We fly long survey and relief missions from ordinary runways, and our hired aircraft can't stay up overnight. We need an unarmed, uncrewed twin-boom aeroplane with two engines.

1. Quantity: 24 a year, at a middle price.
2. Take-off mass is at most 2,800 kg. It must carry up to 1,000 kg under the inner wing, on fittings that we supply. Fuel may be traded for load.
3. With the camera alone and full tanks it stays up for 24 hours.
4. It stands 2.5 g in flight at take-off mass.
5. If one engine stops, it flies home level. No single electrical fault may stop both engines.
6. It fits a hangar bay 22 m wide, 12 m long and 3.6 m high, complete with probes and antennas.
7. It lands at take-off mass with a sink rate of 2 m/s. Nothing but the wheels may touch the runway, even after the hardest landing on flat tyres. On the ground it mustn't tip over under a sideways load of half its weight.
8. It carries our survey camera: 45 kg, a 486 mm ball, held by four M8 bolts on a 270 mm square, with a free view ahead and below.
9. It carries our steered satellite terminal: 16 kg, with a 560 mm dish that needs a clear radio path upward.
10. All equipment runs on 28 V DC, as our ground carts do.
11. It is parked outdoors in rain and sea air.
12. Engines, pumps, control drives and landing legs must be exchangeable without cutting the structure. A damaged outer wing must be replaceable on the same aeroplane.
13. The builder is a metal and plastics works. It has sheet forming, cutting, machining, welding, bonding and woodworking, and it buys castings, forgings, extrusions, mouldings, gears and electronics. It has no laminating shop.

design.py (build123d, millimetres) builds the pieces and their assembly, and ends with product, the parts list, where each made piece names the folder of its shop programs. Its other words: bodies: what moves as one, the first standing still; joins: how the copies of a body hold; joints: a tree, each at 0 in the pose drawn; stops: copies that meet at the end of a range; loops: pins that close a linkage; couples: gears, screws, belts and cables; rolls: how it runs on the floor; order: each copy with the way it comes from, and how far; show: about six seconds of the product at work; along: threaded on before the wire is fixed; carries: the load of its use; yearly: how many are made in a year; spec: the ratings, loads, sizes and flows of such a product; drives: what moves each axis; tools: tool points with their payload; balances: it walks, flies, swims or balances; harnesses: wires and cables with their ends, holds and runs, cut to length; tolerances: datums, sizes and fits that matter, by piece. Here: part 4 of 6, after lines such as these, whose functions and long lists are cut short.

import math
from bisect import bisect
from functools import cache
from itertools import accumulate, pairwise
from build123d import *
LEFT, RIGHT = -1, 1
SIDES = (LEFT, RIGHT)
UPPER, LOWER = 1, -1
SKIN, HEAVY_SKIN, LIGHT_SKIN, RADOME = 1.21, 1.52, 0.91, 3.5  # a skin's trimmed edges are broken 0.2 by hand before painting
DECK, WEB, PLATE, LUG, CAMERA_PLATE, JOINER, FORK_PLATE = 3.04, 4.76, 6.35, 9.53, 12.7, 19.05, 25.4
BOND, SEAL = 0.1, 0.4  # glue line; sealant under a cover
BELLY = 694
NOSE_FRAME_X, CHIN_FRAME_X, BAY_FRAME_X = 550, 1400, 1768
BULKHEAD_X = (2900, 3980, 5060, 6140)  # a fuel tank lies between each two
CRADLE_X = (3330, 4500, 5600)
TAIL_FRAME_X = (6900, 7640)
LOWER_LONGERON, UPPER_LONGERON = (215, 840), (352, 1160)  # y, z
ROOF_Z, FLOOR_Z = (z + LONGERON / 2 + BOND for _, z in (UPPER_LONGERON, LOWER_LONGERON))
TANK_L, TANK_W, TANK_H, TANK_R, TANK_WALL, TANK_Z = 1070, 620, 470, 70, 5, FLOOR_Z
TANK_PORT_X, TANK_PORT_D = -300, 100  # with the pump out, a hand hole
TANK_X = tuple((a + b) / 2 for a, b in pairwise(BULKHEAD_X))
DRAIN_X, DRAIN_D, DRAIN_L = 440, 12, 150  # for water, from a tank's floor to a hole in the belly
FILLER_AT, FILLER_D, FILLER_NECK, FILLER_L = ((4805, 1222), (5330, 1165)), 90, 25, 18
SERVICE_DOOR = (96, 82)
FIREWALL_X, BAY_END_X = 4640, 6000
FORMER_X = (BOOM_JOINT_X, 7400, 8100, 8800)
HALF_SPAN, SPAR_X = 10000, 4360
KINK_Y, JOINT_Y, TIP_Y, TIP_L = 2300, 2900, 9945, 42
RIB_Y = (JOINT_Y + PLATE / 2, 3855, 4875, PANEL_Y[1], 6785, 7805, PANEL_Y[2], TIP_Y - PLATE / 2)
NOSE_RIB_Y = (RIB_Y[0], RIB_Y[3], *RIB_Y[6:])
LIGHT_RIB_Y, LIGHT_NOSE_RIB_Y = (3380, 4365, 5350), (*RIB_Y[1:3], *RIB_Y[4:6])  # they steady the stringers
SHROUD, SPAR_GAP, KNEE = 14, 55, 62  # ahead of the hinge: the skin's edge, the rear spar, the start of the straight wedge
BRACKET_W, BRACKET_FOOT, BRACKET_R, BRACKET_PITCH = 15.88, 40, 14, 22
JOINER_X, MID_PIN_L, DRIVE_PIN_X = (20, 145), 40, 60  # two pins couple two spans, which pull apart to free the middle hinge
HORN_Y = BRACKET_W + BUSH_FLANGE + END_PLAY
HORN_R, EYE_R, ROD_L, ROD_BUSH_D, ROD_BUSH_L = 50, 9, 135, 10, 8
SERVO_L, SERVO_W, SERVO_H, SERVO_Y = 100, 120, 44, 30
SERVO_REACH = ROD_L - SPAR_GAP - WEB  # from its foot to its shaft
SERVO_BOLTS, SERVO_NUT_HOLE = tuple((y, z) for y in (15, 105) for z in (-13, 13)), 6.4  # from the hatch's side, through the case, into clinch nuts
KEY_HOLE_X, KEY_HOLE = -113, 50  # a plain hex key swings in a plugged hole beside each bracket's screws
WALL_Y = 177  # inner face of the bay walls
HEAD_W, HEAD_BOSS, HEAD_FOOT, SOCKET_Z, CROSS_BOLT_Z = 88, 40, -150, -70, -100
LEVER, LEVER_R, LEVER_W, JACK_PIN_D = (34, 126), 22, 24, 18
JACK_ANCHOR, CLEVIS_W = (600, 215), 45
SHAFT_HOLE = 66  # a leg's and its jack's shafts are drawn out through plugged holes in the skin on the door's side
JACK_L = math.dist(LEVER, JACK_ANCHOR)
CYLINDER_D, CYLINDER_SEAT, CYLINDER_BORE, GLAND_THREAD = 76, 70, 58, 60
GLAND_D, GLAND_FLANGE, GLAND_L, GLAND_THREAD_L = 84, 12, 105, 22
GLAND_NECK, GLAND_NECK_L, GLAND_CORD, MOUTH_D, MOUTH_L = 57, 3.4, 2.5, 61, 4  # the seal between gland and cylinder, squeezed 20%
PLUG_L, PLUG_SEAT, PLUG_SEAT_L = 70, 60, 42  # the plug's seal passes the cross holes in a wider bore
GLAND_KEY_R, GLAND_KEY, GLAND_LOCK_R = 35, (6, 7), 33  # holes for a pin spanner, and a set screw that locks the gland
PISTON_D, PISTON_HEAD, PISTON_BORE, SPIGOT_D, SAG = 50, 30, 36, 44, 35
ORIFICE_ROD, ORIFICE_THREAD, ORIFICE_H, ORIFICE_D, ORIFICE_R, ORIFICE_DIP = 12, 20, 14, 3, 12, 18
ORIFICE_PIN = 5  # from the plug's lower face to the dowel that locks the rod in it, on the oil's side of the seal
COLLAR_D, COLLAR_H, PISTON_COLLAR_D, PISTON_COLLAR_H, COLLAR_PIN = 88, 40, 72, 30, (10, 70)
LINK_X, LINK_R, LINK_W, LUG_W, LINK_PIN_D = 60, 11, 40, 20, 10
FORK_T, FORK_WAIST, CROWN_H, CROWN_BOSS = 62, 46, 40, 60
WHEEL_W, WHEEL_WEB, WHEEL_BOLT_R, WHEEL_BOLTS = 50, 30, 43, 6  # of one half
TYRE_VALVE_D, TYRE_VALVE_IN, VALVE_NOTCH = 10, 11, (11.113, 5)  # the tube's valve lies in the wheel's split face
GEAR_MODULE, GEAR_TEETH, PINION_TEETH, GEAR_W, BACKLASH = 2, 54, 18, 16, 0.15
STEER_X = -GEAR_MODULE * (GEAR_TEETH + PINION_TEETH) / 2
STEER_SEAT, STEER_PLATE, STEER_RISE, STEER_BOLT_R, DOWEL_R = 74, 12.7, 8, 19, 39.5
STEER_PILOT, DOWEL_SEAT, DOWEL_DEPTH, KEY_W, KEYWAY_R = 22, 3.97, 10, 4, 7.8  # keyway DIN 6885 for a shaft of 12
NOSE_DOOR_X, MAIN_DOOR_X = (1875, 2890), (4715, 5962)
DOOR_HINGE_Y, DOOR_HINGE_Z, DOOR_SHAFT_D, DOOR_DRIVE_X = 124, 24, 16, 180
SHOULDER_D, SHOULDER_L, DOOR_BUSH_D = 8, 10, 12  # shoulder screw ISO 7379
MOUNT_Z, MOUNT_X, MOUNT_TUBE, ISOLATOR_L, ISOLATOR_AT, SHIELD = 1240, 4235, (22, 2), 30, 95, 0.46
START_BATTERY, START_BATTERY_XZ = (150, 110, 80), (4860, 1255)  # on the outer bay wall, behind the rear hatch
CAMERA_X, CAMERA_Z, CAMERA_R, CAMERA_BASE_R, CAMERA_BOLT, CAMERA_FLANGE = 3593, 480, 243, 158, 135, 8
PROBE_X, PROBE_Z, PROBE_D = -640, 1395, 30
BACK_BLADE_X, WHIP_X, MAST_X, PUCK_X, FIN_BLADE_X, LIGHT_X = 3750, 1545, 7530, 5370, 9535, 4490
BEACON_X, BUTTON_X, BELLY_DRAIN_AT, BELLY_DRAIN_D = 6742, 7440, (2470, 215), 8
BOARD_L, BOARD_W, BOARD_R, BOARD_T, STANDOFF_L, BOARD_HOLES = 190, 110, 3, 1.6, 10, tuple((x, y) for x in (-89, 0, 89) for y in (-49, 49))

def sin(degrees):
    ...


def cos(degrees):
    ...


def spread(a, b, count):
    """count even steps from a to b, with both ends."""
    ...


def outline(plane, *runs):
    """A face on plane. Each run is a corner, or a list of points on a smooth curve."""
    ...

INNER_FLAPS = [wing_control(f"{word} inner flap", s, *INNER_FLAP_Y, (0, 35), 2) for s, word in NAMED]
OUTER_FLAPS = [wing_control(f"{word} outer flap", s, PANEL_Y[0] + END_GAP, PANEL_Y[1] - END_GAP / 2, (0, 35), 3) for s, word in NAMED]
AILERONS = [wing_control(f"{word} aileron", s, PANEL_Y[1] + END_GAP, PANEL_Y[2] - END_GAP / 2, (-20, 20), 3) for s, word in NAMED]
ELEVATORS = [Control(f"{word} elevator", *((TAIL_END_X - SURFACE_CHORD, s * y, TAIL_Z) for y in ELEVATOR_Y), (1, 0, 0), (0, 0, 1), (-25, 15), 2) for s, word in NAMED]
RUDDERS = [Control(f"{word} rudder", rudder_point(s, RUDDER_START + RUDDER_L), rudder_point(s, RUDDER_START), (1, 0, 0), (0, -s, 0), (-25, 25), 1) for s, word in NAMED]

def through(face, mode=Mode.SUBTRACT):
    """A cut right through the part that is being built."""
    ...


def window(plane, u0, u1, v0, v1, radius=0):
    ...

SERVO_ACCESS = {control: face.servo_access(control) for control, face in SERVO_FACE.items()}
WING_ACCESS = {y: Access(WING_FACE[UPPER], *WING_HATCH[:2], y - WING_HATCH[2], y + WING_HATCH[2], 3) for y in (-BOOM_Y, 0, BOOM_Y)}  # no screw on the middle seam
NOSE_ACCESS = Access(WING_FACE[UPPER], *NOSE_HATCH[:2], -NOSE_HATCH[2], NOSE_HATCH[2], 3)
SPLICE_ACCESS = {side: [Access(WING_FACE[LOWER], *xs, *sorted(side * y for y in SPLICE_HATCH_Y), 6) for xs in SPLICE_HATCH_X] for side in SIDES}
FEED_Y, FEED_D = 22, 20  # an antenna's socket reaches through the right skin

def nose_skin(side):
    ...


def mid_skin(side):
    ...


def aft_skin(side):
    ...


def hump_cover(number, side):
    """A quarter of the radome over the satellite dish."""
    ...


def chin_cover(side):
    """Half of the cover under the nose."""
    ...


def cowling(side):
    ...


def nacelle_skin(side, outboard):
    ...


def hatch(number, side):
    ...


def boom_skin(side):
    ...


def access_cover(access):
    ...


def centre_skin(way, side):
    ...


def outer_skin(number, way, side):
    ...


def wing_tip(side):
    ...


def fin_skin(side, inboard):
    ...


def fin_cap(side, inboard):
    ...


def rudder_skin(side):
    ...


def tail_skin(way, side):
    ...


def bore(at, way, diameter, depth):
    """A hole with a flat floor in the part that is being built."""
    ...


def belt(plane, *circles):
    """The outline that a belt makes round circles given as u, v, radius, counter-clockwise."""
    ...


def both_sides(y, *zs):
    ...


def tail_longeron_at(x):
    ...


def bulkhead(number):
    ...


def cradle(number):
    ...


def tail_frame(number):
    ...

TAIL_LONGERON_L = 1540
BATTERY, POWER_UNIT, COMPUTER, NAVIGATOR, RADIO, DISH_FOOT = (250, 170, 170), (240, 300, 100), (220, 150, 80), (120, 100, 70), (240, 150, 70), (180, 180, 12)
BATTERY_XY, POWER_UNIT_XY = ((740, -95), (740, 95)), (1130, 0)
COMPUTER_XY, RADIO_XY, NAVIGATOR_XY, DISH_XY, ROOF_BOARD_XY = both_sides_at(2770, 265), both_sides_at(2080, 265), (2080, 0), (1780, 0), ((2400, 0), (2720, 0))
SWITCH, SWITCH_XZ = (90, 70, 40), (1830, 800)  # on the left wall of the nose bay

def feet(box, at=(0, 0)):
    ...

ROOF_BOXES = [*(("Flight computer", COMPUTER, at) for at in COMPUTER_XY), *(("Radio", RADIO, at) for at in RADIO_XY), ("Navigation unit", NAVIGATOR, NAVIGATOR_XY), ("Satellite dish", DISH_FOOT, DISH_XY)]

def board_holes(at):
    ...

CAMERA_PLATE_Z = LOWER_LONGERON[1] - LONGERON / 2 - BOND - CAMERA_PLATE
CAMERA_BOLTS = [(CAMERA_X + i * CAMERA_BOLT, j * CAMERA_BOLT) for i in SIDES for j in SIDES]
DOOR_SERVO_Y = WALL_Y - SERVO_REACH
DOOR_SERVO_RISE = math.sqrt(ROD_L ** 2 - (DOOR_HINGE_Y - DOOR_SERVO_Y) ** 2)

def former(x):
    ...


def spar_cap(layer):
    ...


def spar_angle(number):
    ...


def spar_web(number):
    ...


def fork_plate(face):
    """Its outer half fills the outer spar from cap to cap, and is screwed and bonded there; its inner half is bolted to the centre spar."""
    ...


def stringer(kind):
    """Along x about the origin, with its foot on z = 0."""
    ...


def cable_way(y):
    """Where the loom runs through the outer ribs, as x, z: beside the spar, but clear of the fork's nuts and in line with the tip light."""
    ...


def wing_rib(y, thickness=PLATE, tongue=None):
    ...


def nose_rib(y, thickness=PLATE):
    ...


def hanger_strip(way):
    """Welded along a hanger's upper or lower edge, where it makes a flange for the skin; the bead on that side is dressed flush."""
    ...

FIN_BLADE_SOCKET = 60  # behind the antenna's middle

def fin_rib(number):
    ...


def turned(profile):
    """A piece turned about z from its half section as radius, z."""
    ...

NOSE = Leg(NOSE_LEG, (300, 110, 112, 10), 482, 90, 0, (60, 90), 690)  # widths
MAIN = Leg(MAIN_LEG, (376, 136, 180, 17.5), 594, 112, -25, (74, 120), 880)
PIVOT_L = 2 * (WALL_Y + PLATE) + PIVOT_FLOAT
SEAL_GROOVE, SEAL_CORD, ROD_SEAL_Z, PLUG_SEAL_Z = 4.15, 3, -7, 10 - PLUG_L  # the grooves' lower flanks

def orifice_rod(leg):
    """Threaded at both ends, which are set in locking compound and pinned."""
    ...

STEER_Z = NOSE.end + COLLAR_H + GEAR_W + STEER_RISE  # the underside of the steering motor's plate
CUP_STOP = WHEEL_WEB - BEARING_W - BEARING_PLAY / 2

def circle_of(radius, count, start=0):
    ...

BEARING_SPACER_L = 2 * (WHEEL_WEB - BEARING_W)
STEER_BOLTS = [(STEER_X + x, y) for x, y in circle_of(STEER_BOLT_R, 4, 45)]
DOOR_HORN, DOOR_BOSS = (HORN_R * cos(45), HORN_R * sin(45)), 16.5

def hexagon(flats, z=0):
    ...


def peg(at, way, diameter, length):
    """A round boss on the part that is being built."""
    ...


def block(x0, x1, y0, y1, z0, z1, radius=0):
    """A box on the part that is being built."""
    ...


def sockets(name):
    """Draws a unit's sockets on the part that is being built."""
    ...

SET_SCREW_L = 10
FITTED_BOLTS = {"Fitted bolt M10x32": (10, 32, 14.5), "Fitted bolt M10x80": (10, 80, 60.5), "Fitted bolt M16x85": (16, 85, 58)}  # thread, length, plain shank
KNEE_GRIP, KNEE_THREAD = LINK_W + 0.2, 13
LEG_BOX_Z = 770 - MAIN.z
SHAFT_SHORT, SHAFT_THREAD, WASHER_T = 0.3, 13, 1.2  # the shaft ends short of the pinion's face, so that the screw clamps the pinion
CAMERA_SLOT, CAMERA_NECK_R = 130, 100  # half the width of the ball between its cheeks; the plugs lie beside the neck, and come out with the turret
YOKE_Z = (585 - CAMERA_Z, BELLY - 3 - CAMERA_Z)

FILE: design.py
def make_camera_yoke():
    with BuildPart() as yoke:
        peg((0, 0, YOKE_Z[0]), (0, 0, 1), 2 * CAMERA_R - 2, YOKE_Z[1] - YOKE_Z[0])
        through(window(Plane.XY, -300, -168, -300, 300))
        peg((0, 0, YOKE_Z[1]), (0, 0, 1), 290, 40)
        Sphere(CAMERA_R, rotation=(90, 0, 0))
        add(Solid.make_sphere(CAMERA_R + 1, Plane.XZ) & Solid.make_box(600, 2 * CAMERA_SLOT, 600, Plane((-300, -CAMERA_SLOT, -300))), mode=Mode.SUBTRACT)
        bore((0, -CAMERA_SLOT - 20, 0), (0, 1, 0), 60.1, 2 * CAMERA_SLOT + 40)
        for side in SIDES:  # screw heads in the drum and the cheeks
            for x, z in both_sides(110, 130, 203):
                way = Vector(x, side * math.sqrt((CAMERA_R - 1) ** 2 - x * x)).normalized()
                bore(way * (CAMERA_R - 4) + Vector(0, 0, z), way, 11, 6)
            for x, z in [(k * x, z) for k in SIDES for x, z in ((134, 68), (112, 68), (154, 0), (112, 0), (136, -62), (90, -62), (34, -102), (96, -124), (96, -172))]:
                way = Vector(x, side * math.sqrt(CAMERA_R ** 2 - x * x - z * z), z).normalized()
                bore(way * (CAMERA_R - 3), way, 11, 6)
    return yoke.part


def make_camera_ball():
    with BuildPart() as ball:
        Sphere(CAMERA_R - 1, rotation=(90, 0, 0))
        Box(600, 2 * CAMERA_SLOT - 2, 600, mode=Mode.INTERSECT)
        peg((0, -CAMERA_SLOT - 20, 0), (0, 1, 0), 60, 2 * CAMERA_SLOT + 40)
        for y, z, size in ((-45, 45, 100), (62, 50, 64), (0, -62, 76), (78, -35, 44)):  # windows
            bore((-205, y, z), (-1, 0, 0), size, 60)
    return ball.part


PROBE_SEAT = NOSE_FRAME_X - PLATE / 2


def make_probe():
    """Along z from its tip."""
    end = PROBE_SEAT - PROBE_X
    with BuildPart() as probe:
        add(turned([(0, 0), (5, 0), (9, 20), (9, 190), (PROBE_D / 2, 300), (PROBE_D / 2, end - 8), (24, end - 8), (24, end), (10, end), (10, end + 36), (0, end + 36)]))
        sockets("Probe")
        for plane, z in ((Plane.XZ, 490), (Plane.YZ, 370)):  # vanes for the angles of attack and sideslip
            for side in SIDES:
                extrude(outline(plane, (side * 12, z), (side * 12, z + 36), (side * 72, z + 96), (side * 72, z + 52)), 1.5, both=True)
    return probe.part


FEED_SOCKET = 14


def blade_antenna(root, tip, high, thick, foot, socket):
    """Upright on an oval foot; its socket reaches down through the skin."""
    with BuildPart() as antenna:
        for chord, z in ((root, 0), (tip, high)):
            with BuildSketch(Plane.XY.offset(z)):
                Ellipse(chord / 2, thick * chord / root / 2)
        loft()
        with BuildSketch():
            SlotOverall(*foot)
        extrude(amount=3)
        if socket:
            peg((*socket, 0), (0, 0, -1), FEED_SOCKET, FEED_SOCKET)
    return antenna.part


def make_back_antenna():
    return blade_antenna(82, 54, 170, 16, (100, 70), (0, FEED_Y))


def make_fin_antenna():
    with BuildPart() as antenna:
        add(blade_antenna(220, 172, 390, 26, (226, 34), (FIN_BLADE_SOCKET, 0)))
        for side in SIDES:  # seam of the trailing edge
            bore((93.2, side * 6.9, 6), (-20.4, -side * 1.5, 390), 2.4, 390)
    return antenna.part


def make_whip_antenna():
    return blade_antenna(10, 6, 105, 7, (72, 70), (0, -FEED_Y))


def make_gnss_antenna():
    with BuildPart() as puck:
        with BuildSketch(Plane.XY.offset(1)):
            SlotOverall(130, 70)
        extrude(amount=25)
        fillet(puck.faces().sort_by(Axis.Z)[-1].edges(), 20)
        block(-20, 20, -30, 30, 0, 2)  # bonding pad
        peg((0, FEED_Y, 0), (0, 0, -1), FEED_SOCKET, FEED_SOCKET)
    return puck.part


def make_beacon():
    with BuildPart() as beacon:
        with BuildSketch():
            SlotOverall(80, 50)
        extrude(amount=20)
        fillet(beacon.faces().sort_by(Axis.Z)[-1].edges(), 14)
        block(-20, 20, -34, 34, 0, 2)  # bonding pad
        peg((0, FEED_Y, 0), (0, 0, -1), FEED_SOCKET, FEED_SOCKET)
    return beacon.part


def make_diverter_button():
    return turned([(0, 0), (10, 0), (10, 7), (6, 13), (0, 13)])


def make_belly_drain():
    return turned([(BELLY_DRAIN_D / 2, 0), (14, 0), (14, 1.5), (7, 3), (6, 22), (BELLY_DRAIN_D / 2, 22)])


def make_drain_mast():
    with BuildPart() as mast:
        for x, z in ((0, 0), (52, 58)):
            with BuildSketch(Plane.XY.offset(z)):
                with Locations((x, 0)):
                    Ellipse(22, 7)
        loft()
        with BuildSketch():
            SlotOverall(80, 70)
        extrude(amount=2)
        peg((0, -FEED_Y, 0), (0, 0, -1), FEED_SOCKET, FEED_SOCKET)
    return mast.part


LIGHT_SOCKET = cable_way(TIP_Y)[0] - LIGHT_X


def make_tip_light():
    with BuildPart() as light:
        with BuildSketch():
            SlotOverall(150, 26)
        extrude(amount=HALF_SPAN - TIP_Y - TIP_L - 2 * BOND)
        fillet(light.faces().sort_by(Axis.Z)[-1].edges(), 10)
        peg((LIGHT_SOCKET, 0, 0), (0, 0, -1), FEED_SOCKET, FEED_SOCKET)
    return light.part


def make_service_cap():
    with BuildPart() as cap:
        add(turned([(0, -FILLER_L), (FILLER_NECK / 2 - 0.1, -FILLER_L), (FILLER_NECK / 2 - 0.1, 0), (FILLER_D / 2, 0), (FILLER_D / 2, 1), (FILLER_D / 2 - 2, 2.5), (0, 2.5)]))
        extrude(window(Plane.XY.offset(1), -22, 22, -5, 5, 4), 3, dir=(0, 0, 1), mode=Mode.SUBTRACT)  # flush handle
    return cap.part


def make_service_door():
    """Hinged at its straight front edge, with a button that unlatches it."""
    length, high = SERVICE_DOOR
    with BuildPart() as door_:
        extrude(belt(Plane.XY, ((length - high) / 2, 0, high / 2), (6 - length / 2, high / 2 - 6, 6), (6 - length / 2, 6 - high / 2, 6)), 1.5, dir=(0, 0, 1))
        peg((0, 0, 0), (0, 0, -1), FILLER_NECK - 0.2, FILLER_L)
        peg((0, 0, 0), (0, 0, 1), 20, 2.5)
    return door_.part


def fuel_pump(name, half):
    """Its flange shuts the tank's hand hole; it draws from a collector pot on the tank's floor."""
    floor, port = 2 * TANK_WALL - TANK_H, TANK_PORT_D / 2
    with BuildPart() as pump:
        add(turned([(0, floor), (port - 2, floor), (port - 2, floor + 150), (10, floor + 150), (10, -12), (port, -12), (port, 0), (port + 15, 0), (port + 15, 6), (0, 6)]))
        block(-35, 35, -half, half, 5, 80, 5)
        sockets(name)
    return pump.part


def make_fuel_pump():
    return fuel_pump("Fuel pump", 35)


def make_feed_pump():
    return fuel_pump("Feed pump", 64)


def make_drain_valve():
    """Down from a tank's floor; it opens when its end is pushed up."""
    r = DRAIN_D / 2
    return turned([(0, -DRAIN_L), (8, -DRAIN_L), (8, 22 - DRAIN_L), (r, 24 - DRAIN_L), (r, -3), (14, -3), (14, 0), (r, 0), (r, TANK_WALL), (0, TANK_WALL)])


def equipment(box, name=None):
    with BuildPart() as case:
        with BuildSketch():
            RectangleRounded(*box[:2], 6)
        extrude(amount=box[2])
        for x, y in feet(box):
            bore((x, y, 0), (0, 0, 1), 5, 11)
        if name:
            sockets(name)
    return case.part


def make_master_switch():
    with BuildPart() as switch:
        add(equipment(SWITCH, "Master switch"))
        add(turned([(0, SWITCH[2]), (11, SWITCH[2]), (11, SWITCH[2] + 12), (20, SWITCH[2] + 12), (20, SWITCH[2] + 19), (14, SWITCH[2] + 23), (0, SWITCH[2] + 23)]))
    return switch.part


def make_satellite_dish():
    with BuildPart() as dish:
        add(equipment(DISH_FOOT))
        peg((0, 0, 10), (0, 0, 1), 130, 110)
        peg((0, 0, 110), (0, 0, 1), 60, 170)
        sockets("Satellite dish")
        bowl = [(r, r * r / 1100) for r in spread(0, 280, 6)]
        add(Pos(0, 0, 275) * Rot(0, -32, 0) * Solid.revolve(outline(Plane.XZ, bowl, [(r, z - 6) for r, z in bowl[::-1]]), 360, Axis.Z))
        peg((0, 0, 272), (-sin(32), 0, cos(32)), 26, 190)  # feed
    return dish.part


POST_H, POST_FOOT = 30, 32


def make_loom_post():
    """A bonded standoff with a saddle for a cable tie; x runs along the loom."""
    with BuildPart() as post:
        add(turned([(0, 0), (POST_FOOT / 2, 0), (POST_FOOT / 2, 1.5), (4, 4), (4, POST_H - 7), (0, POST_H - 7)]))
        block(-7, 7, -4, 4, POST_H - 8, POST_H)
        through(window(Plane.XZ, -3, 3, POST_H - 5, POST_H - 2))
    return post.part


ADAPTER_D, ADAPTER_L = 6.35, 14  # SMA: 1/4-36


def make_coax_adapter():
    with BuildPart() as adapter:
        Cylinder(ADAPTER_D / 2, 2 * ADAPTER_L)
        extrude(hexagon(9.5), 2)
    return adapter.part


def make_adapter_nut():
    with BuildPart() as nut:
        extrude(hexagon(8), 2)
        Hole(ADAPTER_D / 2)
    return nut.part


def grommet(hole):
    half, r = (PLATE + SHIELD) / 2, hole / 2
    return turned([(r * s, way * z) for way in SIDES for s, z in ((0.6, half + 2.5), (1.12, half + 2.5), (1.12, half), (1, half))[::-way]])


def blind_grommet(hole, groove, depth):
    r = hole / 2
    return turned([(0, -depth), (r, -depth), (r + 1.3, -groove), (r, -groove), (r, 0), (r + 3.5, 0), (r + 2, 1), (0, 1.2)])


def make_blanking_plug():
    return blind_grommet(KEY_HOLE, 1.7, 4.2)


def make_shaft_plug():
    return blind_grommet(SHAFT_HOLE, 2.2, 5.8)


def make_deep_shaft_plug():
    """Its wider groove takes a skin that is more curved."""
    return blind_grommet(SHAFT_HOLE, 3.6, 5.8)


BUS, POWER, START, VIDEO, COAX, HOSE, LEAD = "M12 power 4", "M23 6", "SB175", "M12 8", "SMA", "fitting", "lead"
SOCKET_D, SOCKET_L = {BUS: 16, POWER: 26, START: 25, VIDEO: 15, COAX: 8, HOSE: 17}, 8
UP, DOWN, FORE, AFT = (0, 0, 1), (0, 0, -1), (-1, 0, 0), (1, 0, 0)
PUMP_SOCKETS = {"bus": (BUS, (-35, 18, 35), FORE), "front": (HOSE, (-35, -18, 35), FORE), **{side: (HOSE, (35, side * 18, 35), AFT) for side in SIDES},
                "vent in": (HOSE, (-35, 0, 65), FORE), "vent out": (HOSE, (35, 0, 65), AFT)}
SOCKETS = {  # of each unit, in its own frame: plug, place, way out
    "Servo": {"bus": (BUS, (SERVO_REACH - SERVO_L / 2, SERVO_W, 0), (0, 1, 0))},
    "Jack": {"bus": (BUS, (-78, 0, 34), UP), "side": (BUS, (-78, 34, 0), (0, 1, 0))},
    "Steering motor": {"bus": (BUS, (0, -22, 100), (0, -1, 0))},
    "Leg box": {side: (BUS, (89, side * 22, 0), (0, side, 0)) for side in SIDES},
    "Engine": {**{(side, row): (plug, (4185, side * 45, MOUNT_Z + 40 * row), AFT) for side in SIDES for row, plug in ((UPPER, POWER), (LOWER, BUS))},
               **{(side, name): (plug, (4150, side * y, z), AFT) for side in SIDES for name, plug, y, z in (("start", START, 215, 1200), ("generator", POWER, 225, 1280), ("fuel", HOSE, 268, 1240))}},
    "Start battery": {"out": (START, (-START_BATTERY[0] / 2, 0, START_BATTERY[2] / 2), FORE)},
    "Camera base": {name: (plug, (0, side * (CAMERA_NECK_R - 1), 290), (0, side, 0)) for name, plug, side in (("bus", BUS, LEFT), ("video", VIDEO, RIGHT))},
    "Probe": {"bus": (BUS, (0, 0, PROBE_SEAT - PROBE_X + 36), UP)},
    "Satellite dish": {"bus": (POWER, (-63, 0, 75), FORE), "video": (VIDEO, (0, 64, 90), (0, 1, 0))},
    "Fuel pump": PUMP_SOCKETS,
    "Feed pump": {**PUMP_SOCKETS, "standby": (BUS, (-35, 48, 35), FORE), "rear": (HOSE, (35, -49, 35), AFT)},
    "Master switch": {side: (BUS, (side * 20, -SWITCH[1] / 2, 20), (0, -1, 0)) for side in SIDES},
    "Battery": {"out": (POWER, (60, 0, BATTERY[2]), UP)},
    "Power unit": {**{(name, side): (POWER, (x, side * y, POWER_UNIT[2]), UP) for name, x, y in (("battery", -90, 95), ("generator", -10, 115), ("feeder", 35, 115), ("nose", 80, 45)) for side in SIDES},
                   "standby": (POWER, (0, -60, POWER_UNIT[2]), UP), "probe": (BUS, (-90, 0, POWER_UNIT[2]), UP), **{("switch", side): (BUS, (0, 16 + side * 16, POWER_UNIT[2]), UP) for side in SIDES}},
    "Flight computer": {"bus": (BUS, (-70, 0, COMPUTER[2]), UP)},
    "Navigation unit": {"bus": (BUS, (20, 0, NAVIGATOR[2]), UP)},
    "Radio": {"bus": (BUS, (80, 0, RADIO[2]), UP), **{side: (COAX, (RADIO[0] / 2, -side * 25, 50), AFT) for side in SIDES}, "front": (COAX, (-RADIO[0] / 2, 0, 40), FORE),
              "video": (VIDEO, (RADIO[0] / 2, 55, 35), AFT), "link": (VIDEO, (-RADIO[0] / 2, -50, 50), FORE)},
}

# ---------------------------------------------------------------- pieces of one family


def make_left_nose_skin():
    return nose_skin(LEFT)


def make_left_mid_skin():
    return mid_skin(LEFT)


def make_left_aft_skin():
    return aft_skin(LEFT)


def make_left_chin_cover():
    return chin_cover(LEFT)


def make_left_hump_cover():
    return hump_cover(0, LEFT)


def make_left_rear_hump_cover():
    return hump_cover(1, LEFT)


def make_left_cowling():
    return cowling(LEFT)


def make_left_front_splice_hatch():
    return access_cover(SPLICE_ACCESS[LEFT][0])


def make_left_rear_splice_hatch():
    return access_cover(SPLICE_ACCESS[LEFT][1])


def make_left_boom_skin():
    return boom_skin(LEFT)


def make_left_rudder_skin():
    return rudder_skin(LEFT)


def make_left_wing_tip():
    return wing_tip(LEFT)


def make_left_front_hatch():
    return hatch(0, LEFT)


def make_left_rear_hatch():
    return hatch(1, LEFT)


def make_left_nacelle_outer_skin():
    return nacelle_skin(LEFT, True)


def make_left_nacelle_inner_skin():
    return nacelle_skin(RIGHT, False)


def make_left_fin_outer_skin():
    return fin_skin(LEFT, False)


def make_left_fin_inner_skin():
    return fin_skin(RIGHT, True)


def make_left_fin_outer_cap():
    return fin_cap(LEFT, False)


def make_left_fin_inner_cap():
    return fin_cap(RIGHT, True)


def make_left_upper_centre_skin():
    return centre_skin(UPPER, LEFT)


def make_left_upper_flap_bay_skin():
    return outer_skin(0, UPPER, LEFT)


def make_left_upper_aileron_bay_skin():
    return outer_skin(1, UPPER, LEFT)


def make_left_upper_tip_bay_skin():
    return outer_skin(2, UPPER, LEFT)


def make_left_upper_tail_skin():
    return tail_skin(UPPER, LEFT)


def make_left_lower_centre_skin():
    return centre_skin(LOWER, LEFT)


def make_left_lower_flap_bay_skin():
    return outer_skin(0, LOWER, LEFT)


def make_left_lower_aileron_bay_skin():
    return outer_skin(1, LOWER, LEFT)


def make_left_lower_tip_bay_skin():
    return outer_skin(2, LOWER, LEFT)


def make_left_lower_tail_skin():
    return tail_skin(LOWER, LEFT)


def make_right_nose_skin():
    return nose_skin(RIGHT)


def make_right_mid_skin():
    return mid_skin(RIGHT)


def make_right_aft_skin():
    return aft_skin(RIGHT)


def make_right_chin_cover():
    return chin_cover(RIGHT)


def make_right_hump_cover():
    return hump_cover(0, RIGHT)


def make_right_rear_hump_cover():
    return hump_cover(1, RIGHT)


def make_right_cowling():
    return cowling(RIGHT)


def make_right_front_splice_hatch():
    return access_cover(SPLICE_ACCESS[RIGHT][0])


def make_right_rear_splice_hatch():
    return access_cover(SPLICE_ACCESS[RIGHT][1])


def make_right_boom_skin():
    return boom_skin(RIGHT)


def make_right_rudder_skin():
    return rudder_skin(RIGHT)


def make_right_wing_tip():
    return wing_tip(RIGHT)


def make_right_front_hatch():
    return hatch(0, RIGHT)


def make_right_rear_hatch():
    return hatch(1, RIGHT)


def make_right_nacelle_outer_skin():
    return nacelle_skin(RIGHT, True)


def make_right_nacelle_inner_skin():
    return nacelle_skin(LEFT, False)


def make_right_fin_outer_skin():
    return fin_skin(RIGHT, False)


def make_right_fin_inner_skin():
    return fin_skin(LEFT, True)


def make_right_fin_outer_cap():
    return fin_cap(RIGHT, False)


def make_right_fin_inner_cap():
    return fin_cap(LEFT, True)


def make_right_upper_centre_skin():
    return centre_skin(UPPER, RIGHT)


def make_right_upper_flap_bay_skin():
    return outer_skin(0, UPPER, RIGHT)


def make_right_upper_aileron_bay_skin():
    return outer_skin(1, UPPER, RIGHT)


def make_right_upper_tip_bay_skin():
    return outer_skin(2, UPPER, RIGHT)


def make_right_upper_tail_skin():
    return tail_skin(UPPER, RIGHT)


def make_right_lower_centre_skin():
    return centre_skin(LOWER, RIGHT)


def make_right_lower_flap_bay_skin():
    return outer_skin(0, LOWER, RIGHT)


def make_right_lower_aileron_bay_skin():
    return outer_skin(1, LOWER, RIGHT)


def make_right_lower_tip_bay_skin():
    return outer_skin(2, LOWER, RIGHT)


def make_right_lower_tail_skin():
    return tail_skin(LOWER, RIGHT)


def make_bulkhead_a():
    return bulkhead(0)


def make_bulkhead_b():
    return bulkhead(1)


def make_bulkhead_c():
    return bulkhead(2)


def make_bulkhead_d():
    return bulkhead(3)


def make_cradle_a():
    return cradle(0)


def make_cradle_b():
    return cradle(1)


def make_cradle_c():
    return cradle(2)


def make_tail_frame_a():
    return tail_frame(0)


def make_tail_frame_b():
    return tail_frame(1)


def make_bay_end_former():
    return former(BAY_END_X)


def make_former_a():
    return former(FORMER_X[0])


def make_former_b():
    return former(FORMER_X[1])


def make_former_c():
    return former(FORMER_X[2])


def make_former_d():
    return former(FORMER_X[3])


def make_spar_web_a():
    return spar_web(0)


def make_spar_web_b():
    return spar_web(1)


def make_spar_web_c():
    return spar_web(2)


def make_spar_cap_a():
    return spar_cap(0)


def make_spar_cap_b():
    return spar_cap(1)


def make_spar_cap_c():
    return spar_cap(2)


def make_spar_angle_a():
    return spar_angle(0)


def make_spar_angle_b():
    return spar_angle(1)


def make_spar_angle_c():
    return spar_angle(2)


def make_fork_plate_a():
    return fork_plate(1)


def make_fork_plate_b():
    return fork_plate(-1)


def make_upper_hanger_strip():
    return hanger_strip(UPPER)


def make_lower_hanger_strip():
    return hanger_strip(LOWER)


def make_centre_stringer():
    return stringer("Centre")


def make_hatch_stringer():
    return stringer("Hatch")


def make_root_stringer():
    return stringer("Root")


def make_outer_stringer():
    return stringer("Outer")


def make_nose_orifice_rod():
    return orifice_rod(NOSE)


def make_main_orifice_rod():
    return orifice_rod(MAIN)


def make_wing_rib_a():
    return wing_rib(RIB_Y[0])


def make_wing_rib_b():
    return wing_rib(RIB_Y[1])


def make_wing_rib_c():
    return wing_rib(RIB_Y[2])


def make_wing_rib_d():
    return wing_rib(RIB_Y[3])


def make_wing_rib_e():
    return wing_rib(RIB_Y[4])


def make_wing_rib_f():
    return wing_rib(RIB_Y[5])


def make_wing_rib_g():
    return wing_rib(RIB_Y[6])


def make_wing_rib_h():
    return wing_rib(RIB_Y[7])


def make_nose_rib_a():
    return nose_rib(NOSE_RIB_Y[0])


def make_nose_rib_b():
    return nose_rib(NOSE_RIB_Y[1])


def make_nose_rib_c():
    return nose_rib(NOSE_RIB_Y[2])


def make_nose_rib_d():
    return nose_rib(NOSE_RIB_Y[3])


def make_light_rib_a():
    return wing_rib(LIGHT_RIB_Y[0], DECK)


def make_light_rib_b():
    return wing_rib(LIGHT_RIB_Y[1], DECK)


def make_light_rib_c():
    return wing_rib(LIGHT_RIB_Y[2], DECK)


def make_light_nose_rib_a():
    return nose_rib(LIGHT_NOSE_RIB_Y[0], DECK)


def make_light_nose_rib_b():
    return nose_rib(LIGHT_NOSE_RIB_Y[1], DECK)


def make_light_nose_rib_c():
    return nose_rib(LIGHT_NOSE_RIB_Y[2], DECK)


def make_light_nose_rib_d():
    return nose_rib(LIGHT_NOSE_RIB_Y[3], DECK)


def make_fin_rib_a():
    return fin_rib(0)


def make_fin_rib_b():
    return fin_rib(1)


def make_fin_rib_c():
    return fin_rib(2)


def make_fin_rib_d():
    return fin_rib(3)


def make_fin_rib_e():
    return fin_rib(4)


def make_inner_flap_hatch():
    return access_cover(SERVO_ACCESS[INNER_FLAPS[0]])


def make_elevator_hatch():
    return access_cover(SERVO_ACCESS[ELEVATORS[0]])


def make_wing_hatch():
    return access_cover(WING_ACCESS[0])


def make_wing_nose_hatch():
    return access_cover(NOSE_ACCESS)


def make_left_outer_flap_hatch():
    return access_cover(SERVO_ACCESS[OUTER_FLAPS[0]])


def make_left_aileron_hatch():
    return access_cover(SERVO_ACCESS[AILERONS[0]])


def make_left_rudder_hatch():
    return access_cover(SERVO_ACCESS[RUDDERS[0]])


def make_right_outer_flap_hatch():
    return access_cover(SERVO_ACCESS[OUTER_FLAPS[1]])


def make_right_aileron_hatch():
    return access_cover(SERVO_ACCESS[AILERONS[1]])


def make_right_rudder_hatch():
    return access_cover(SERVO_ACCESS[RUDDERS[1]])


# ---------------------------------------------------------------- layout: where each copy sits, what holds it, how it goes in
# Nuts lock themselves, and every screw in a tapped hole is set with threadlocker.
# Shells meet over a bonded strap, and trailing edges are filled with adhesive; both are drawn as plain seams

X, Y, Z = Vector(1, 0, 0), Vector(0, 1, 0), Vector(0, 0, 1)
LETTERS = "ABCDEFGH"
WORD = {LEFT: "Left", RIGHT: "Right"}
AIRFRAME = "airframe"
PLACES, BODIES = {}, {AIRFRAME: []}
JOINS, JOINTS, LOOPS, STOPS, COUPLES, DRIVES, WHEELS = [], [], [], [], [], [], []
KNOWN = {}  # copies that other assemblies and the looms refer to


def listed(v):
    return [round(c, 4) + 0.0 for c in Vector(v)]


def facing(at, x=None, y=None, z=None):
    """A place from its origin and one or two of its axes."""
    z = x.cross(y) if z is None else z
    x = y.cross(z) if x is None and y is not None else x
    return Location(Plane(at, x_dir=x, z_dir=z))


def put(name, place=Location(), body=AIRFRAME, key=None):
    PLACES.setdefault(name, []).append(Location(place) if isinstance(place, Plane) else place)
    copy = f"{name}-{len(PLACES[name])}"
    BODIES.setdefault(body, []).append(copy)
    KNOWN[key or copy] = copy
    return copy


def place_of(copy):
    name, number = copy.rsplit("-", 1)
    return Plane(PLACES[name][int(number) - 1])


def several(copies):
    return [copies] if isinstance(copies, str) else list(copies)


def join(how, first, second):
    JOINS.extend([a, b, how] for a in several(first) for b in several(second))


def step(copies, way=None, travel=200):
    return [{"put": several(copies), **({"from": listed(way), "travel": round(travel)} if way is not None else {})}]


def group(name, steps, way=None, travel=200):
    return [{"group": name, "steps": steps}, *step("@" + name, way, travel)]


def fasten(name, points, way, body=AIRFRAME, travel=80):
    """Screws or nuts that all come from one side."""
    return step([put(name, facing(p, z=way), body) for p in points], way, travel)


def screwed_on(steps, held, wall, thickness=SKIN, screw="Hatch screw"):
    """A cover's steps, between those for its clinch nuts and its screws. held: their seats on each skin, which is wall thick."""
    nuts, screws = [], []
    for skin, seats in held.items():
        for seat_ in seats:
            nut = put("Clinch nut M4", facing(seat_.offset(-wall - BOND / 2).origin, x=seat_.x_dir, z=-seat_.z_dir))
            join("press", nut, skin)
            nuts += step(nut, -seat_.z_dir, 5)
            screws += step(put(screw, seat_.offset(SEAL + thickness + BOND / 2 + 0.01)), seat_.z_dir, 15)
    return nuts + steps + screws


def bolted(name, heads, way, grip, travel=40, nut_travel=30):
    """Fitted bolts that come from one side, with their nuts."""
    return fasten(name, heads, way, travel=travel) + fasten(f"Nut M{FITTED_BOLTS[name][0]}", [Vector(p) - way * grip for p in heads], -way, travel=nut_travel)


def hinge(name, on, at, axis, **more):
    JOINTS.append({"name": name, "type": "hinge", "on": on, "moves": name, "at": listed(at), "axis": listed(axis), **more})


def slide(name, on, at, axis, **more):
    JOINTS.append({"name": name, "type": "slide", "on": on, "moves": name, "at": listed(at), "axis": listed(axis), **more})


def loop(first, second, at, axis):
    LOOPS.append({"between": [first, second], "at": listed(at), "axis": listed(axis)})


def drive(joint, by, rated, peak, speed, **more):
    DRIVES.append({"joint": joint, "by": by, "rated": rated, "peak": peak, "speed": speed, **more})


def linkage(name, at, along, to_servo, horn, foot, carrier, wall):
    """A servo that turns a hinge through a parallelogram; its carrier is wall thick. Gives the steps for the servo, and those for its rod."""
    shaft = at + to_servo * ROD_L
    case = put("Servo", facing(shaft + along * SERVO_Y, x=foot, y=along), key=f"{name} servo")
    arm = put("Servo arm", facing(shaft + along * HORN_Y, y=along, z=horn), f"{name} crank")
    bolts = [shaft + foot * SERVO_REACH + along * (SERVO_Y + y) + foot.cross(along) * z for y, z in SERVO_BOLTS]
    nuts = [put("Clinch nut M5", facing(p + foot * wall, z=foot)) for p in bolts]
    eyes = [p + horn * HORN_R + along * (HORN_Y - SHOULDER_L) for p in (at, shaft)]
    rod = put("Pushrod", facing(eyes[0] + along * SHOULDER_L / 2, x=-to_servo, y=along), f"{name} rod")
    bushes = [put("Rod bush", facing(eye + along * (SHOULDER_L - ROD_BUSH_L) / 2, z=along), f"{name} rod") for eye in eyes]
    pins = [put("Shoulder screw", facing(eye, z=-along), body) for eye, body in zip(eyes, (name, f"{name} crank"))]
    join("press", nuts, carrier)
    join("press", bushes, rod)
    hinge(f"{name} crank", AIRFRAME, shaft, along)
    hinge(f"{name} rod", f"{name} crank", eyes[1], along)
    loop(f"{name} rod", name, eyes[0], along)
    drive(name, [case, arm], 45, 70, 90, brake=True)
    servo = step(nuts, foot, 10) + step([case, arm], -foot, 60) + fasten("Screw M5x110", [p - foot * SERVO_L for p in bolts], -foot, travel=115)
    return servo, group(f"{name} rod", step(rod) + step(bushes, along, 15), -along, 30) + step(pins, -along, 30)


def control_unit(control, spar_name, surface_name, horn_name="Horn rib", end_name="End rib"):
    """A control surface with its spar, hinges and servo, built on the bench."""
    name, aft, along, up = control.name, control.plane.x_dir, control.along, control.plane.z_dir
    at = lambda y, x=0, z=0: control.point(x, y, z)
    spar = put(spar_name, control.place(-SPAR_GAP), key=f"{name} spar")
    hinge(name, AIRFRAME, at(0), control.plane.y_dir, range=list(control.travel))
    upright = lambda y: facing(at(y), x=aft, z=up)

    def bracket_at(y, flange, way):
        bracket, bush = put("Hinge bracket", control.place(0, y)), put("Hinge bush", facing(at(y + flange * BRACKET_W / 2), z=along * flange))
        join("press", bush, bracket)
        return group(f"{name} bracket at {y:.0f}", step(bracket) + step(bush, along * flange, 30), way, 50)

    steps, spans, pins = [], [], []
    for k, start in enumerate((HORN_Y + LUG, *(y + JOINER / 2 + LUG for y in control.middles))):  # each span is welded before it gets its pins
        shell = put(surface_name, facing(at(start), x=aft, z=along) if control in RUDDERS else control.place(0, start), name)
        spans.append([put(end_name if k else horn_name, upright(start - LUG / 2), name), put(end_name, upright(start + control.span + LUG / 2), name)])
        joiners = [put("Joiner", upright(y), name) for y in control.middles[k:k + 1]]
        join("weld", shell, spans[k])
        join("weld", joiners, spans[k][1])
        join("press", pins, spans[k][0])
        welded = step(shell) + step(spans[k][0], -along, 30) + step(spans[k][1], along, 30) + [one for joiner in joiners for one in step(joiner, along, 30)]
        steps += group(f"{name} span {k + 1}", welded, along, 30) if k else welded
        for y in control.middles[k:k + 1]:
            pins = [put("Middle pin", facing(at(y - MID_PIN_L / 2, x), z=along), name) for x in (0, DRIVE_PIN_X)]
            join("press", pins, spans[k][1])
            steps += step(pins, along, 50) + bracket_at(control.brackets[k + 1], 1, along)
    ribs = [spans[0][0], spans[-1][1]]
    for rib, end, inward in zip(ribs, (0, control.length), (1, -1)):
        pin = put("Hinge pin", facing(at(end), z=along * inward), name)
        join("press", pin, rib)
        steps += step(pin, along * -inward, 50) + bracket_at(end + inward * BRACKET_W / 2, inward, along * -inward)
    bolts = [at(y, -SPAR_GAP - WEB, z * BRACKET_PITCH / 2) for y in control.brackets for z in SIDES]
    if control in RUDDERS:
        skins = [put(f"{WORD[side]} rudder skin", Pos(0, at(0).Y), name) for side in SIDES]
        join("glue", skins, ribs)
        join("glue", *skins)
        steps += step(skins[0], -Y, 60) + step(skins[1], Y, 60)
    servo, rod = linkage(name, at(0), along, -aft, up, aft, spar, WEB)
    return step(spar) + servo + group(f"{name} surface", steps, aft, 80) + fasten("Screw M6x20", bolts, -aft, travel=30) + rod


def wheel_unit(name, leg, place, on, fork_copy):
    """Wheel, bearings, brake and axle; place: the wheel's middle, with z toward the fork."""
    kind, wheel, way = "Nose" if leg is NOSE else "Main", f"{name} wheel", place.z_dir
    at = lambda z, x=0, y=0: place.from_local_coords((x, y, z))
    rubber = put(f"{kind} tyre", place, wheel)
    steps = step(rubber)
    for side in SIDES:
        half = put(f"{kind} wheel half", facing(at(0), y=place.y_dir, z=way * side), wheel)
        cup, cone = (put(n, facing(at(side * z), z=way * side), body) for n, z, body in (("Bearing cup", CUP_STOP, wheel), ("Bearing cone", BEARING_SPACER_L / 2, on)))
        join("press", cup, half)
        steps += step(half, way * side, 130)
        if side < 0:
            valve = put("Tyre valve", facing(at(0, 0, leg.rim_d / 2 - TYRE_VALVE_IN), y=place.y_dir, z=-way), wheel)
            join("press", valve, half)
            steps += step(valve, way, 60)
        else:
            steps += step(put("Bearing spacer", facing(at(-BEARING_SPACER_L / 2), z=way), on), way, 70)
        steps += step([cup, cone], way * side, 70)
    circle = circle_of(WHEEL_BOLT_R, WHEEL_BOLTS)
    if leg is MAIN:
        steps += step(put("Brake disc", place.offset(WHEEL_WEB), wheel), way, 60)
    steps += fasten("Screw M6x70", [at(-WHEEL_WEB, *p) for p in circle], -way, wheel, 110)
    if leg is MAIN:
        steps += step(put("Brake", facing(at(WHEEL_WEB + leg.spacer), y=Z, z=-way), on, f"{name} brake"), way, 90)
        fit = [{"put": [f"@{wheel}"], "path": [listed(way * -15), listed(Z * -400)]}]
    else:
        steps += fasten("Nut M6", [at(WHEEL_WEB, *p) for p in circle], way, wheel, 50) + step(put("Nose axle spacer", place.offset(WHEEL_WEB), on), way, 50)
        fit = step(f"@{wheel}", -Z, 400)
    hinge(wheel, on, at(0), Y)
    WHEELS.append([wheel, rubber])
    outer = leg.fork_y[1] - leg.wheel_y
    return ([{"group": wheel, "steps": steps}] + fit + step(put(f"{kind} axle", facing(at(-WHEEL_WEB), z=-way), on), -way, 220)
            + step(put("Shaft cap", place.offset(outer), on), way, 30) + fasten("Screw M12x30", [at(outer + WEB)], way, on, 50))


def clipped_pin(name, clip_name, at, grip, body):
    """A headed pin along y, centred on at, with its E-clip."""
    pin = put(name, facing(at - Y * grip / 2, z=-Y), body)
    clip = put(clip_name, facing(at + Y * (grip / 2 + 0.32), x=-X, z=Y), body)
    join("snap", clip, pin)
    return step(pin, -Y, grip + 15) + step(clip, X, 30)


def steering_unit(origin, gear, steering, cylinder_copy, collar_copy):
    at = lambda z, x=0, y=0: origin + Vector(x, y, z)
    low = NOSE.end + COLLAR_H
    plate = put("Steering plate", Pos(at(STEER_Z)), gear)
    motor = put("Steering motor", Pos(at(STEER_Z + STEER_PLATE, STEER_X)), gear, "steering motor")
    shaft, pinion = (put(name, Pos(at(low, STEER_X)) * Rot(0, 0, 180 / PINION_TEETH), "steering pinion") for name in ("Steering shaft", "Steering pinion"))
    wheel = put("Steering gear", Pos(at(low - 0.1)), steering)
    dowels = [put("Dowel", Pos(at(low - DOWEL_DEPTH, 0, side * DOWEL_R)), steering) for side in SIDES]
    join("press", plate, cylinder_copy)
    end_screw = step(put("Pinion washer", Pos(at(low - WASHER_T, STEER_X)), "steering pinion"), -Z, 10) + fasten("Screw M5x12", [at(low - WASHER_T, STEER_X)], -Z, "steering pinion", 20)
    join("press", dowels, [wheel, collar_copy])
    hinge(steering, gear, at(low), Z, range=[-30, 30])
    hinge("steering pinion", gear, at(low, STEER_X), Z)
    COUPLES.append({"follows": "steering pinion", "drive": steering, "ratio": -GEAR_TEETH / PINION_TEETH, "between": [pinion, wheel]})
    drive(steering, [motor, shaft], 60, 100, 40)
    return (step(plate, -Z, 100) + step([motor, shaft], Z, 50) + fasten("Screw M4x20", [at(STEER_Z, *p) for p in STEER_BOLTS], -Z, gear, 30) + step(pinion, -Z, 30) + end_screw
            + group("steering collar", step(collar_copy) + step(wheel, Z, 30) + step(dowels, Z, 40), -Z, 80))

def leg_unit(name, leg, origin, fork_side):
    """An oleo leg with its wheel, built on the bench."""
    kind, gear, strut = "Nose" if leg is NOSE else "Main", f"{name} gear", f"{name} strut"
    carrier = "nose steering" if leg is NOSE else gear
    at = lambda z, x=0, y=0: origin + Vector(x, y, z)
    hinge(gear, AIRFRAME, origin, -Y, range=[0, 90])
    head, tube = put("Leg head", Pos(origin), gear, f"{name} head"), put(f"{kind} cylinder", Pos(origin), gear, f"{name} cylinder")
    plug, ring = put("Strut plug", Pos(at(SOCKET_Z)), gear), put("Strut collar", Pos(at(leg.upper_pin)), carrier)
    inside = step(plug) + step(put("Plug seal", Pos(at(SOCKET_Z + PLUG_SEAL_Z + SEAL_CORD / 2)), gear), -Z, 30)
    stem, choke = (put(piece, Pos(at(leg.orifice)), gear) for piece in (f"{kind} orifice rod", "Orifice head"))
    locks = [put("Dowel", facing(at(z, 0, -12), z=Y), gear) for z in (leg.orifice + ORIFICE_H / 2, SOCKET_Z - PLUG_L + ORIFICE_PIN)]
    join("press", locks[0], [choke, stem])
    join("press", locks[1], [plug, stem])
    inside += step(stem, -Z, 30) + step(choke, -Z, 30) + step(locks, -Y, 60)
    steps = step(tube) + group(f"{name} plug", inside, Z, SOCKET_Z - leg.orifice + 10)
    if leg is NOSE:
        steps += steering_unit(origin, gear, carrier, tube, ring)
    else:
        box = put("Leg box", Pos(at(LEG_BOX_Z)), gear, f"{name} box")
        join("clamp", box, tube)
        join("press", ring, tube)
        steps += step(box, -Z, 230) + step(ring, -Z, 60)
    steps += step(put("Gas valve", facing(at(leg.valve, CYLINDER_D / 2), z=X), gear), X, 30) + step(head, Z, 100)
    join("press", tube, head)
    for side in SIDES:
        bush = put("Pivot bush", facing(at(0, 0, side * HEAD_W / 2), z=Y * side), gear)
        join("press", bush, head)
        steps += step(bush, Y * side, 50)
    steps += fasten("Bolt M10x100", [at(CROSS_BOLT_Z, 0, -HEAD_W / 2)], -Y, gear, 120) + fasten("Nut M10", [at(CROSS_BOLT_Z, 0, HEAD_W / 2)], Y, gear, 30)

    rod, gland = put(f"{kind} piston", Pos(origin), strut), put("Gland", Pos(at(leg.end)), gear)
    lower_ring = put("Piston collar", Pos(at(leg.lower_pin)), strut)
    arm = put(f"{kind} fork", facing(origin, x=X * fork_side, z=Z), strut, f"{name} fork")
    join("press", arm, [rod, lower_ring])
    slide(strut, carrier, at(leg.end), Z, range=[-SAG, leg.stroke], holds_by="load")
    STOPS.extend({"joint": strut, "at": end, "between": [copy, gland]} for end, copy in ((-SAG, rod), (leg.stroke, lower_ring)))
    seals = step(put("Rod seal", Pos(at(leg.end + ROD_SEAL_Z + SEAL_CORD / 2)), gear), -Z, 20) + step(put("Gland seal", Pos(at(leg.end + GLAND_NECK_L / 2)), gear), Z, GLAND_L + 5)
    cross_pin = put("Collar pin", facing(at(leg.lower_pin, 0, -COLLAR_PIN[1] / 2), z=Y), strut)
    join("press", cross_pin, lower_ring)
    steps += group(f"{name} piston", step(rod) + group(f"{name} gland", step(gland) + seals, -Z, 330), -Z, leg.top - leg.end + 10)
    steps += fasten("Gland lock", [at(leg.end - SET_SCREW_L, -GLAND_LOCK_R)], -Z, gear, 20)
    steps += group(f"{name} fork", step(arm) + step(lower_ring, Z, 40), -Z, 80) + step(cross_pin, -Y, 80)
    steps += fasten("Bolt M8x80", [at(leg.crown - CROWN_H / 2, -FORK_T / 2)], -X, strut, 100) + fasten("Nut M8", [at(leg.crown - CROWN_H / 2, FORK_T / 2)], X, strut, 30)

    knee = at(leg.knee[1], leg.knee[0])
    for word, pin_z, side, on in (("upper", leg.upper_pin, 1, carrier), ("lower", leg.lower_pin, -1, strut)):
        link, pivot = f"{name} {word} link", at(pin_z, LINK_X)
        hinge(link, on, pivot, Y)
        steps += step(put(f"{kind} link", facing(pivot, x=(knee - pivot).normalized(), y=Y * side), link), X, 120) + clipped_pin("Link pin", "Link clip", pivot, LINK_W, link)
    steps += fasten("Knee screw", [knee - Y * KNEE_GRIP / 2], -Y, f"{name} upper link") + fasten("Nut M8", [knee + Y * KNEE_GRIP / 2], Y, f"{name} upper link", 30)
    loop(f"{name} upper link", f"{name} lower link", knee, Y)
    return steps + wheel_unit(name, leg, Plane(at(leg.axle, 0, fork_side * leg.wheel_y), x_dir=X, z_dir=Y * fork_side), strut, arm)


def trunnion(at, way):
    """A shaft through both bay walls, with a spacer on either side of what it carries; way: where it comes from."""
    outside = WALL_Y + PLATE
    spacers = [put("Pivot spacer", facing(at + Y * side * WALL_Y, z=Y * -side)) for side in SIDES]
    return (step(spacers, Z, 700) + step(put("Pivot shaft", facing(at + way * outside, z=way)), way, 400)
            + step(put("Shaft cap", facing(at - way * (PIVOT_L - outside), z=-way)), -way, 30) + fasten("Screw M12x30", [at - way * (PIVOT_L - outside + WEB)], -way, travel=50))


def gear_unit(name, leg, y, fork_side, door_side):
    """A leg hung in its bay, with the jack that folds it."""
    origin, gear, jack = Vector(leg.x, y, leg.z), f"{name} gear", f"{name} jack"
    steps = group(f"{name} leg", leg_unit(name, leg, origin, fork_side), -Z, 500) + trunnion(origin, Y * door_side)
    pin, anchor = (origin + Vector(x, 0, z) for x, z in (LEVER, JACK_ANCHOR))
    way = (anchor - pin).normalized()
    pair = [put("Jack", facing(anchor, x=way, y=Y), jack, jack), put("Jack rod", facing(pin, x=way, y=Y), f"{jack} rod")]
    hinge(jack, AIRFRAME, anchor, Y)
    slide(f"{jack} rod", jack, pin, -way, range=[0, round(math.dist((-LEVER[1], LEVER[0]), JACK_ANCHOR) - JACK_L, 1)], holds_by=pair)
    loop(f"{jack} rod", gear, pin, Y)
    drive(gear, pair, 315, 500, 12, brake=True)
    return steps + [{"put": pair, "path": [listed(X * 70), listed(Z * 700)]}] + trunnion(anchor, Y * door_side) + clipped_pin("Jack pin", "Jack clip", pin, CLEVIS_W, f"{jack} rod")


def door_unit(name, leg, y, floor, ends, frames, hinge_side, wall):
    """A bay door as it hangs open; frames: x and the copy at both ends of its shaft. Gives the steps for its servo, and those for the rest."""
    kind, body = "Nose" if leg is NOSE else "Main", f"{name} door"
    at = lambda x: Vector(x, y + hinge_side * DOOR_HINGE_Y, floor + DOOR_HINGE_Z)
    hanging = lambda x: facing(at(x), x=X * -hinge_side, y=-Z)
    shaft = put(f"{kind} door shaft", Pos(at((frames[0][0] + frames[1][0]) / 2)), body)
    ribs = [put("Door horn rib", hanging(leg.x + DOOR_DRIVE_X + HORN_Y + LUG / 2), body), *(put("Door rib", hanging(x), body) for x in (ends[0] + 40, ends[1] - 40))]
    panel = put(f"{kind} door", hanging(sum(ends) / 2), body)
    join("weld", ribs, shaft)
    join("glue", ribs, panel)
    hinge(body, AIRFRAME, at(leg.x), X * -hinge_side, range=[0, 90], after={f"{name} gear": 90})
    to_servo = Vector(0, hinge_side * (DOOR_SERVO_Y - DOOR_HINGE_Y), DOOR_SERVO_RISE) / ROD_L
    servo, rod = linkage(body, at(leg.x + DOOR_DRIVE_X), X, to_servo, Vector(0, -hinge_side * DOOR_HORN[1], -DOOR_HORN[0]) / HORN_R, Y * hinge_side, wall, PLATE)
    steps, pins = [], []
    for (x, frame), inward in zip(frames, (1, -1)):
        bush = put("Door bush", facing(at(x + inward * PLATE / 2), z=X * inward))
        join("press", bush, frame)
        steps += step(bush, X * inward, 20)
        pins += fasten("Shoulder screw", [at(x - inward * (PLATE / 2 + 0.2))], X * -inward, body, 30)
    bench = step(shaft) + step(ribs[0], -X, 500) + step(ribs[1], -X, 200) + step(ribs[2], X, 100) + step(panel, Y * hinge_side, 40)
    return servo, steps + group(body, bench, -Z, 100) + pins + rod


def board_unit(name, deck, at):
    spots = [Vector(*p, at[2]) for p in board_holes(at)]
    posts = [put("Standoff", Pos(p)) for p in spots]
    join("press", posts, deck)
    board = put("Zone board", Pos(at[0], at[1], at[2] + STANDOFF_L), key=f"{name} board")
    return step(posts, -Z, 20) + step(board, Z, 40) + fasten("Screw M3x6", [p + Z * (STANDOFF_L + BOARD_T) for p in spots], Z, travel=20)


def boxes(deck_z, *units):
    """Bought boxes on a deck, screwed on from below."""
    steps = step([put(name, Pos(*at, deck_z + DECK)) for name, _, at in units], Z, 100)
    return steps + fasten("Screw M5x12", [Vector(*p, deck_z) for _, box, at in units for p in feet(box, at)], -Z, travel=20)


def tank_unit(number, longerons):
    """Gives a tank, and the steps for its pump and its drain."""
    x = TANK_X[number]
    tank = put("Fuel tank", Pos(x, 0, TANK_Z + TANK_H / 2))
    pump = put("Feed pump" if number == 1 else "Fuel pump", Pos(x + TANK_PORT_X, 0, TANK_Z + TANK_H), key=("pump", number + 1))
    drain = put("Drain valve", Pos(x + DRAIN_X, FEED_Y, TANK_Z))
    join("glue", tank, [pump, drain, *longerons])
    return tank, step(pump, Z, 480) + step(drain, -Z, 20)


def camera_unit():
    centre = Vector(CAMERA_X, 0, CAMERA_Z)
    parts = [put(name, Pos(centre), body) for name, body in (("Camera base", AIRFRAME), ("Camera yoke", "camera pan"), ("Camera ball", "camera tilt"))]
    hinge("camera pan", AIRFRAME, centre, Z)
    hinge("camera tilt", "camera pan", centre, -Y, range=[-10, 110])
    drive("camera pan", parts[:2], 10, 20, 60)
    drive("camera tilt", parts[1:], 10, 20, 60)
    return step(parts, -Z, 200) + fasten("Screw M8x20", [Vector(*p, CAMERA_PLATE_Z - CAMERA_FLANGE) for p in CAMERA_BOLTS], -Z, travel=30)


def fuselage_unit():
    """Frames threaded on the longerons, with tanks, equipment and nose gear. What is welded is welded before it comes near a tank."""
    frame = lambda name, x: put(name, Pos(x))
    bulkheads = [frame(f"Bulkhead {LETTERS[k]}", x) for k, x in enumerate(BULKHEAD_X)]
    cradles = [frame(f"Cradle {LETTERS[k]}", x) for k, x in enumerate(CRADLE_X)]
    tail_frames = [frame(f"Tail frame {LETTERS[k]}", x) for k, x in enumerate(TAIL_FRAME_X)]
    bay, chin, nose = frame("Bay frame", BAY_FRAME_X), frame("Chin frame", CHIN_FRAME_X), frame("Nose frame", NOSE_FRAME_X)
    lower, upper = ([put(name, Pos(x - PLATE, side * y, z)) for side in SIDES] for name, x, (y, z) in (("Lower longeron", NOSE_FRAME_X, LOWER_LONGERON), ("Upper longeron", CHIN_FRAME_X, UPPER_LONGERON)))
    walls, mounts = ([put(name, Pos(0, side * (WALL_Y + PLATE / 2)), key=(side, name)) for side in SIDES] for name in ("Nose bay wall", "Wing mount"))
    plate, floor, roof = (put(name, Pos(0, 0, z)) for name, z in (("Camera plate", CAMERA_PLATE_Z), ("Battery floor", FLOOR_Z), ("Bay roof", ROOF_Z)))
    join("glue", lower + upper, bulkheads + cradles + [bay, chin])
    join("glue", lower, [nose, plate, floor])
    join("glue", roof, upper + walls + [bay, chin])
    join("weld", walls, [bay, bulkheads[0]])
    join("weld", mounts, bulkheads[1:3])
    servo, hung = door_unit("nose", NOSE, 0, BELLY, NOSE_DOOR_X, ((BAY_FRAME_X, bay), (BULKHEAD_X[0], bulkheads[0])), RIGHT, walls[1])
    switch = step(put("Master switch", facing((SWITCH_XZ[0], -WALL_Y, SWITCH_XZ[1]), x=X, z=Y)), Y, 60) + fasten("Screw M5x16", [(x, -WALL_Y - PLATE, z) for x, z in feet(SWITCH, SWITCH_XZ)], -Y, travel=25)
    nose_bay = group("nose bay", step(bulkheads[0]) + step(walls, -X, 60) + step(bay, -X, 60) + servo + switch, -X, 2400)
    tanks, fittings = zip(*(tank_unit(k, lower) for k in range(len(TANK_X))))
    steps = step(bulkheads[1]) + step(mounts, X, 60) + step(bulkheads[2], X, 60) + group("middle tank", step(tanks[1]) + step(cradles[1], X, 600), -Z, 900)
    steps += step(lower + upper, X, 4600) + step(plate, -Z, 100) + step(tanks[0], Z, 700) + step(cradles[0], -X, 2900) + nose_bay + step(tanks[2], Z, 700) + step(cradles[2], X, 600)
    tail = step(bulkheads[3])
    for k, (a, b) in enumerate(zip(tail_longeron_at(BULKHEAD_X[3] - 12), tail_longeron_at(TAIL_FRAME_X[1]))):
        way = (Vector(TAIL_FRAME_X[1], *b) - Vector(BULKHEAD_X[3] - 12, *a)).normalized()
        tube = put("Tail longeron", facing((BULKHEAD_X[3] - 12, *a), z=way))
        join("weld", tube, [bulkheads[3], *tail_frames])
        tail += step(tube, way, TAIL_LONGERON_L + 20) + (step(tail_frames[0], way, 850) + step(tail_frames[1], way, 80) if k == 0 else [])
    steps += group("tail truss", tail, X, 50) + sum(fittings, []) + camera_unit()
    steps += step(chin, -X, 900) + step(nose, -X, 50) + hung + gear_unit("nose", NOSE, 0, RIGHT, RIGHT)
    steps += group("battery floor", step(floor) + boxes(FLOOR_Z, *(("Battery", BATTERY, at) for at in BATTERY_XY), ("Power unit", POWER_UNIT, POWER_UNIT_XY)), Z, 800)
    steps += group("avionics", step(roof) + board_unit("nose", roof, (*ROOF_BOARD_XY[0], ROOF_Z)) + board_unit("standby", roof, (*ROOF_BOARD_XY[1], ROOF_Z)) + boxes(ROOF_Z, *ROOF_BOXES), Z, 700)
    return steps + step(put("Probe", facing((PROBE_X, 0, PROBE_Z), x=Z, z=X)), -X, 80) + fasten("Nut M20", [(NOSE_FRAME_X + PLATE / 2, 0, PROBE_Z)], X, travel=60)
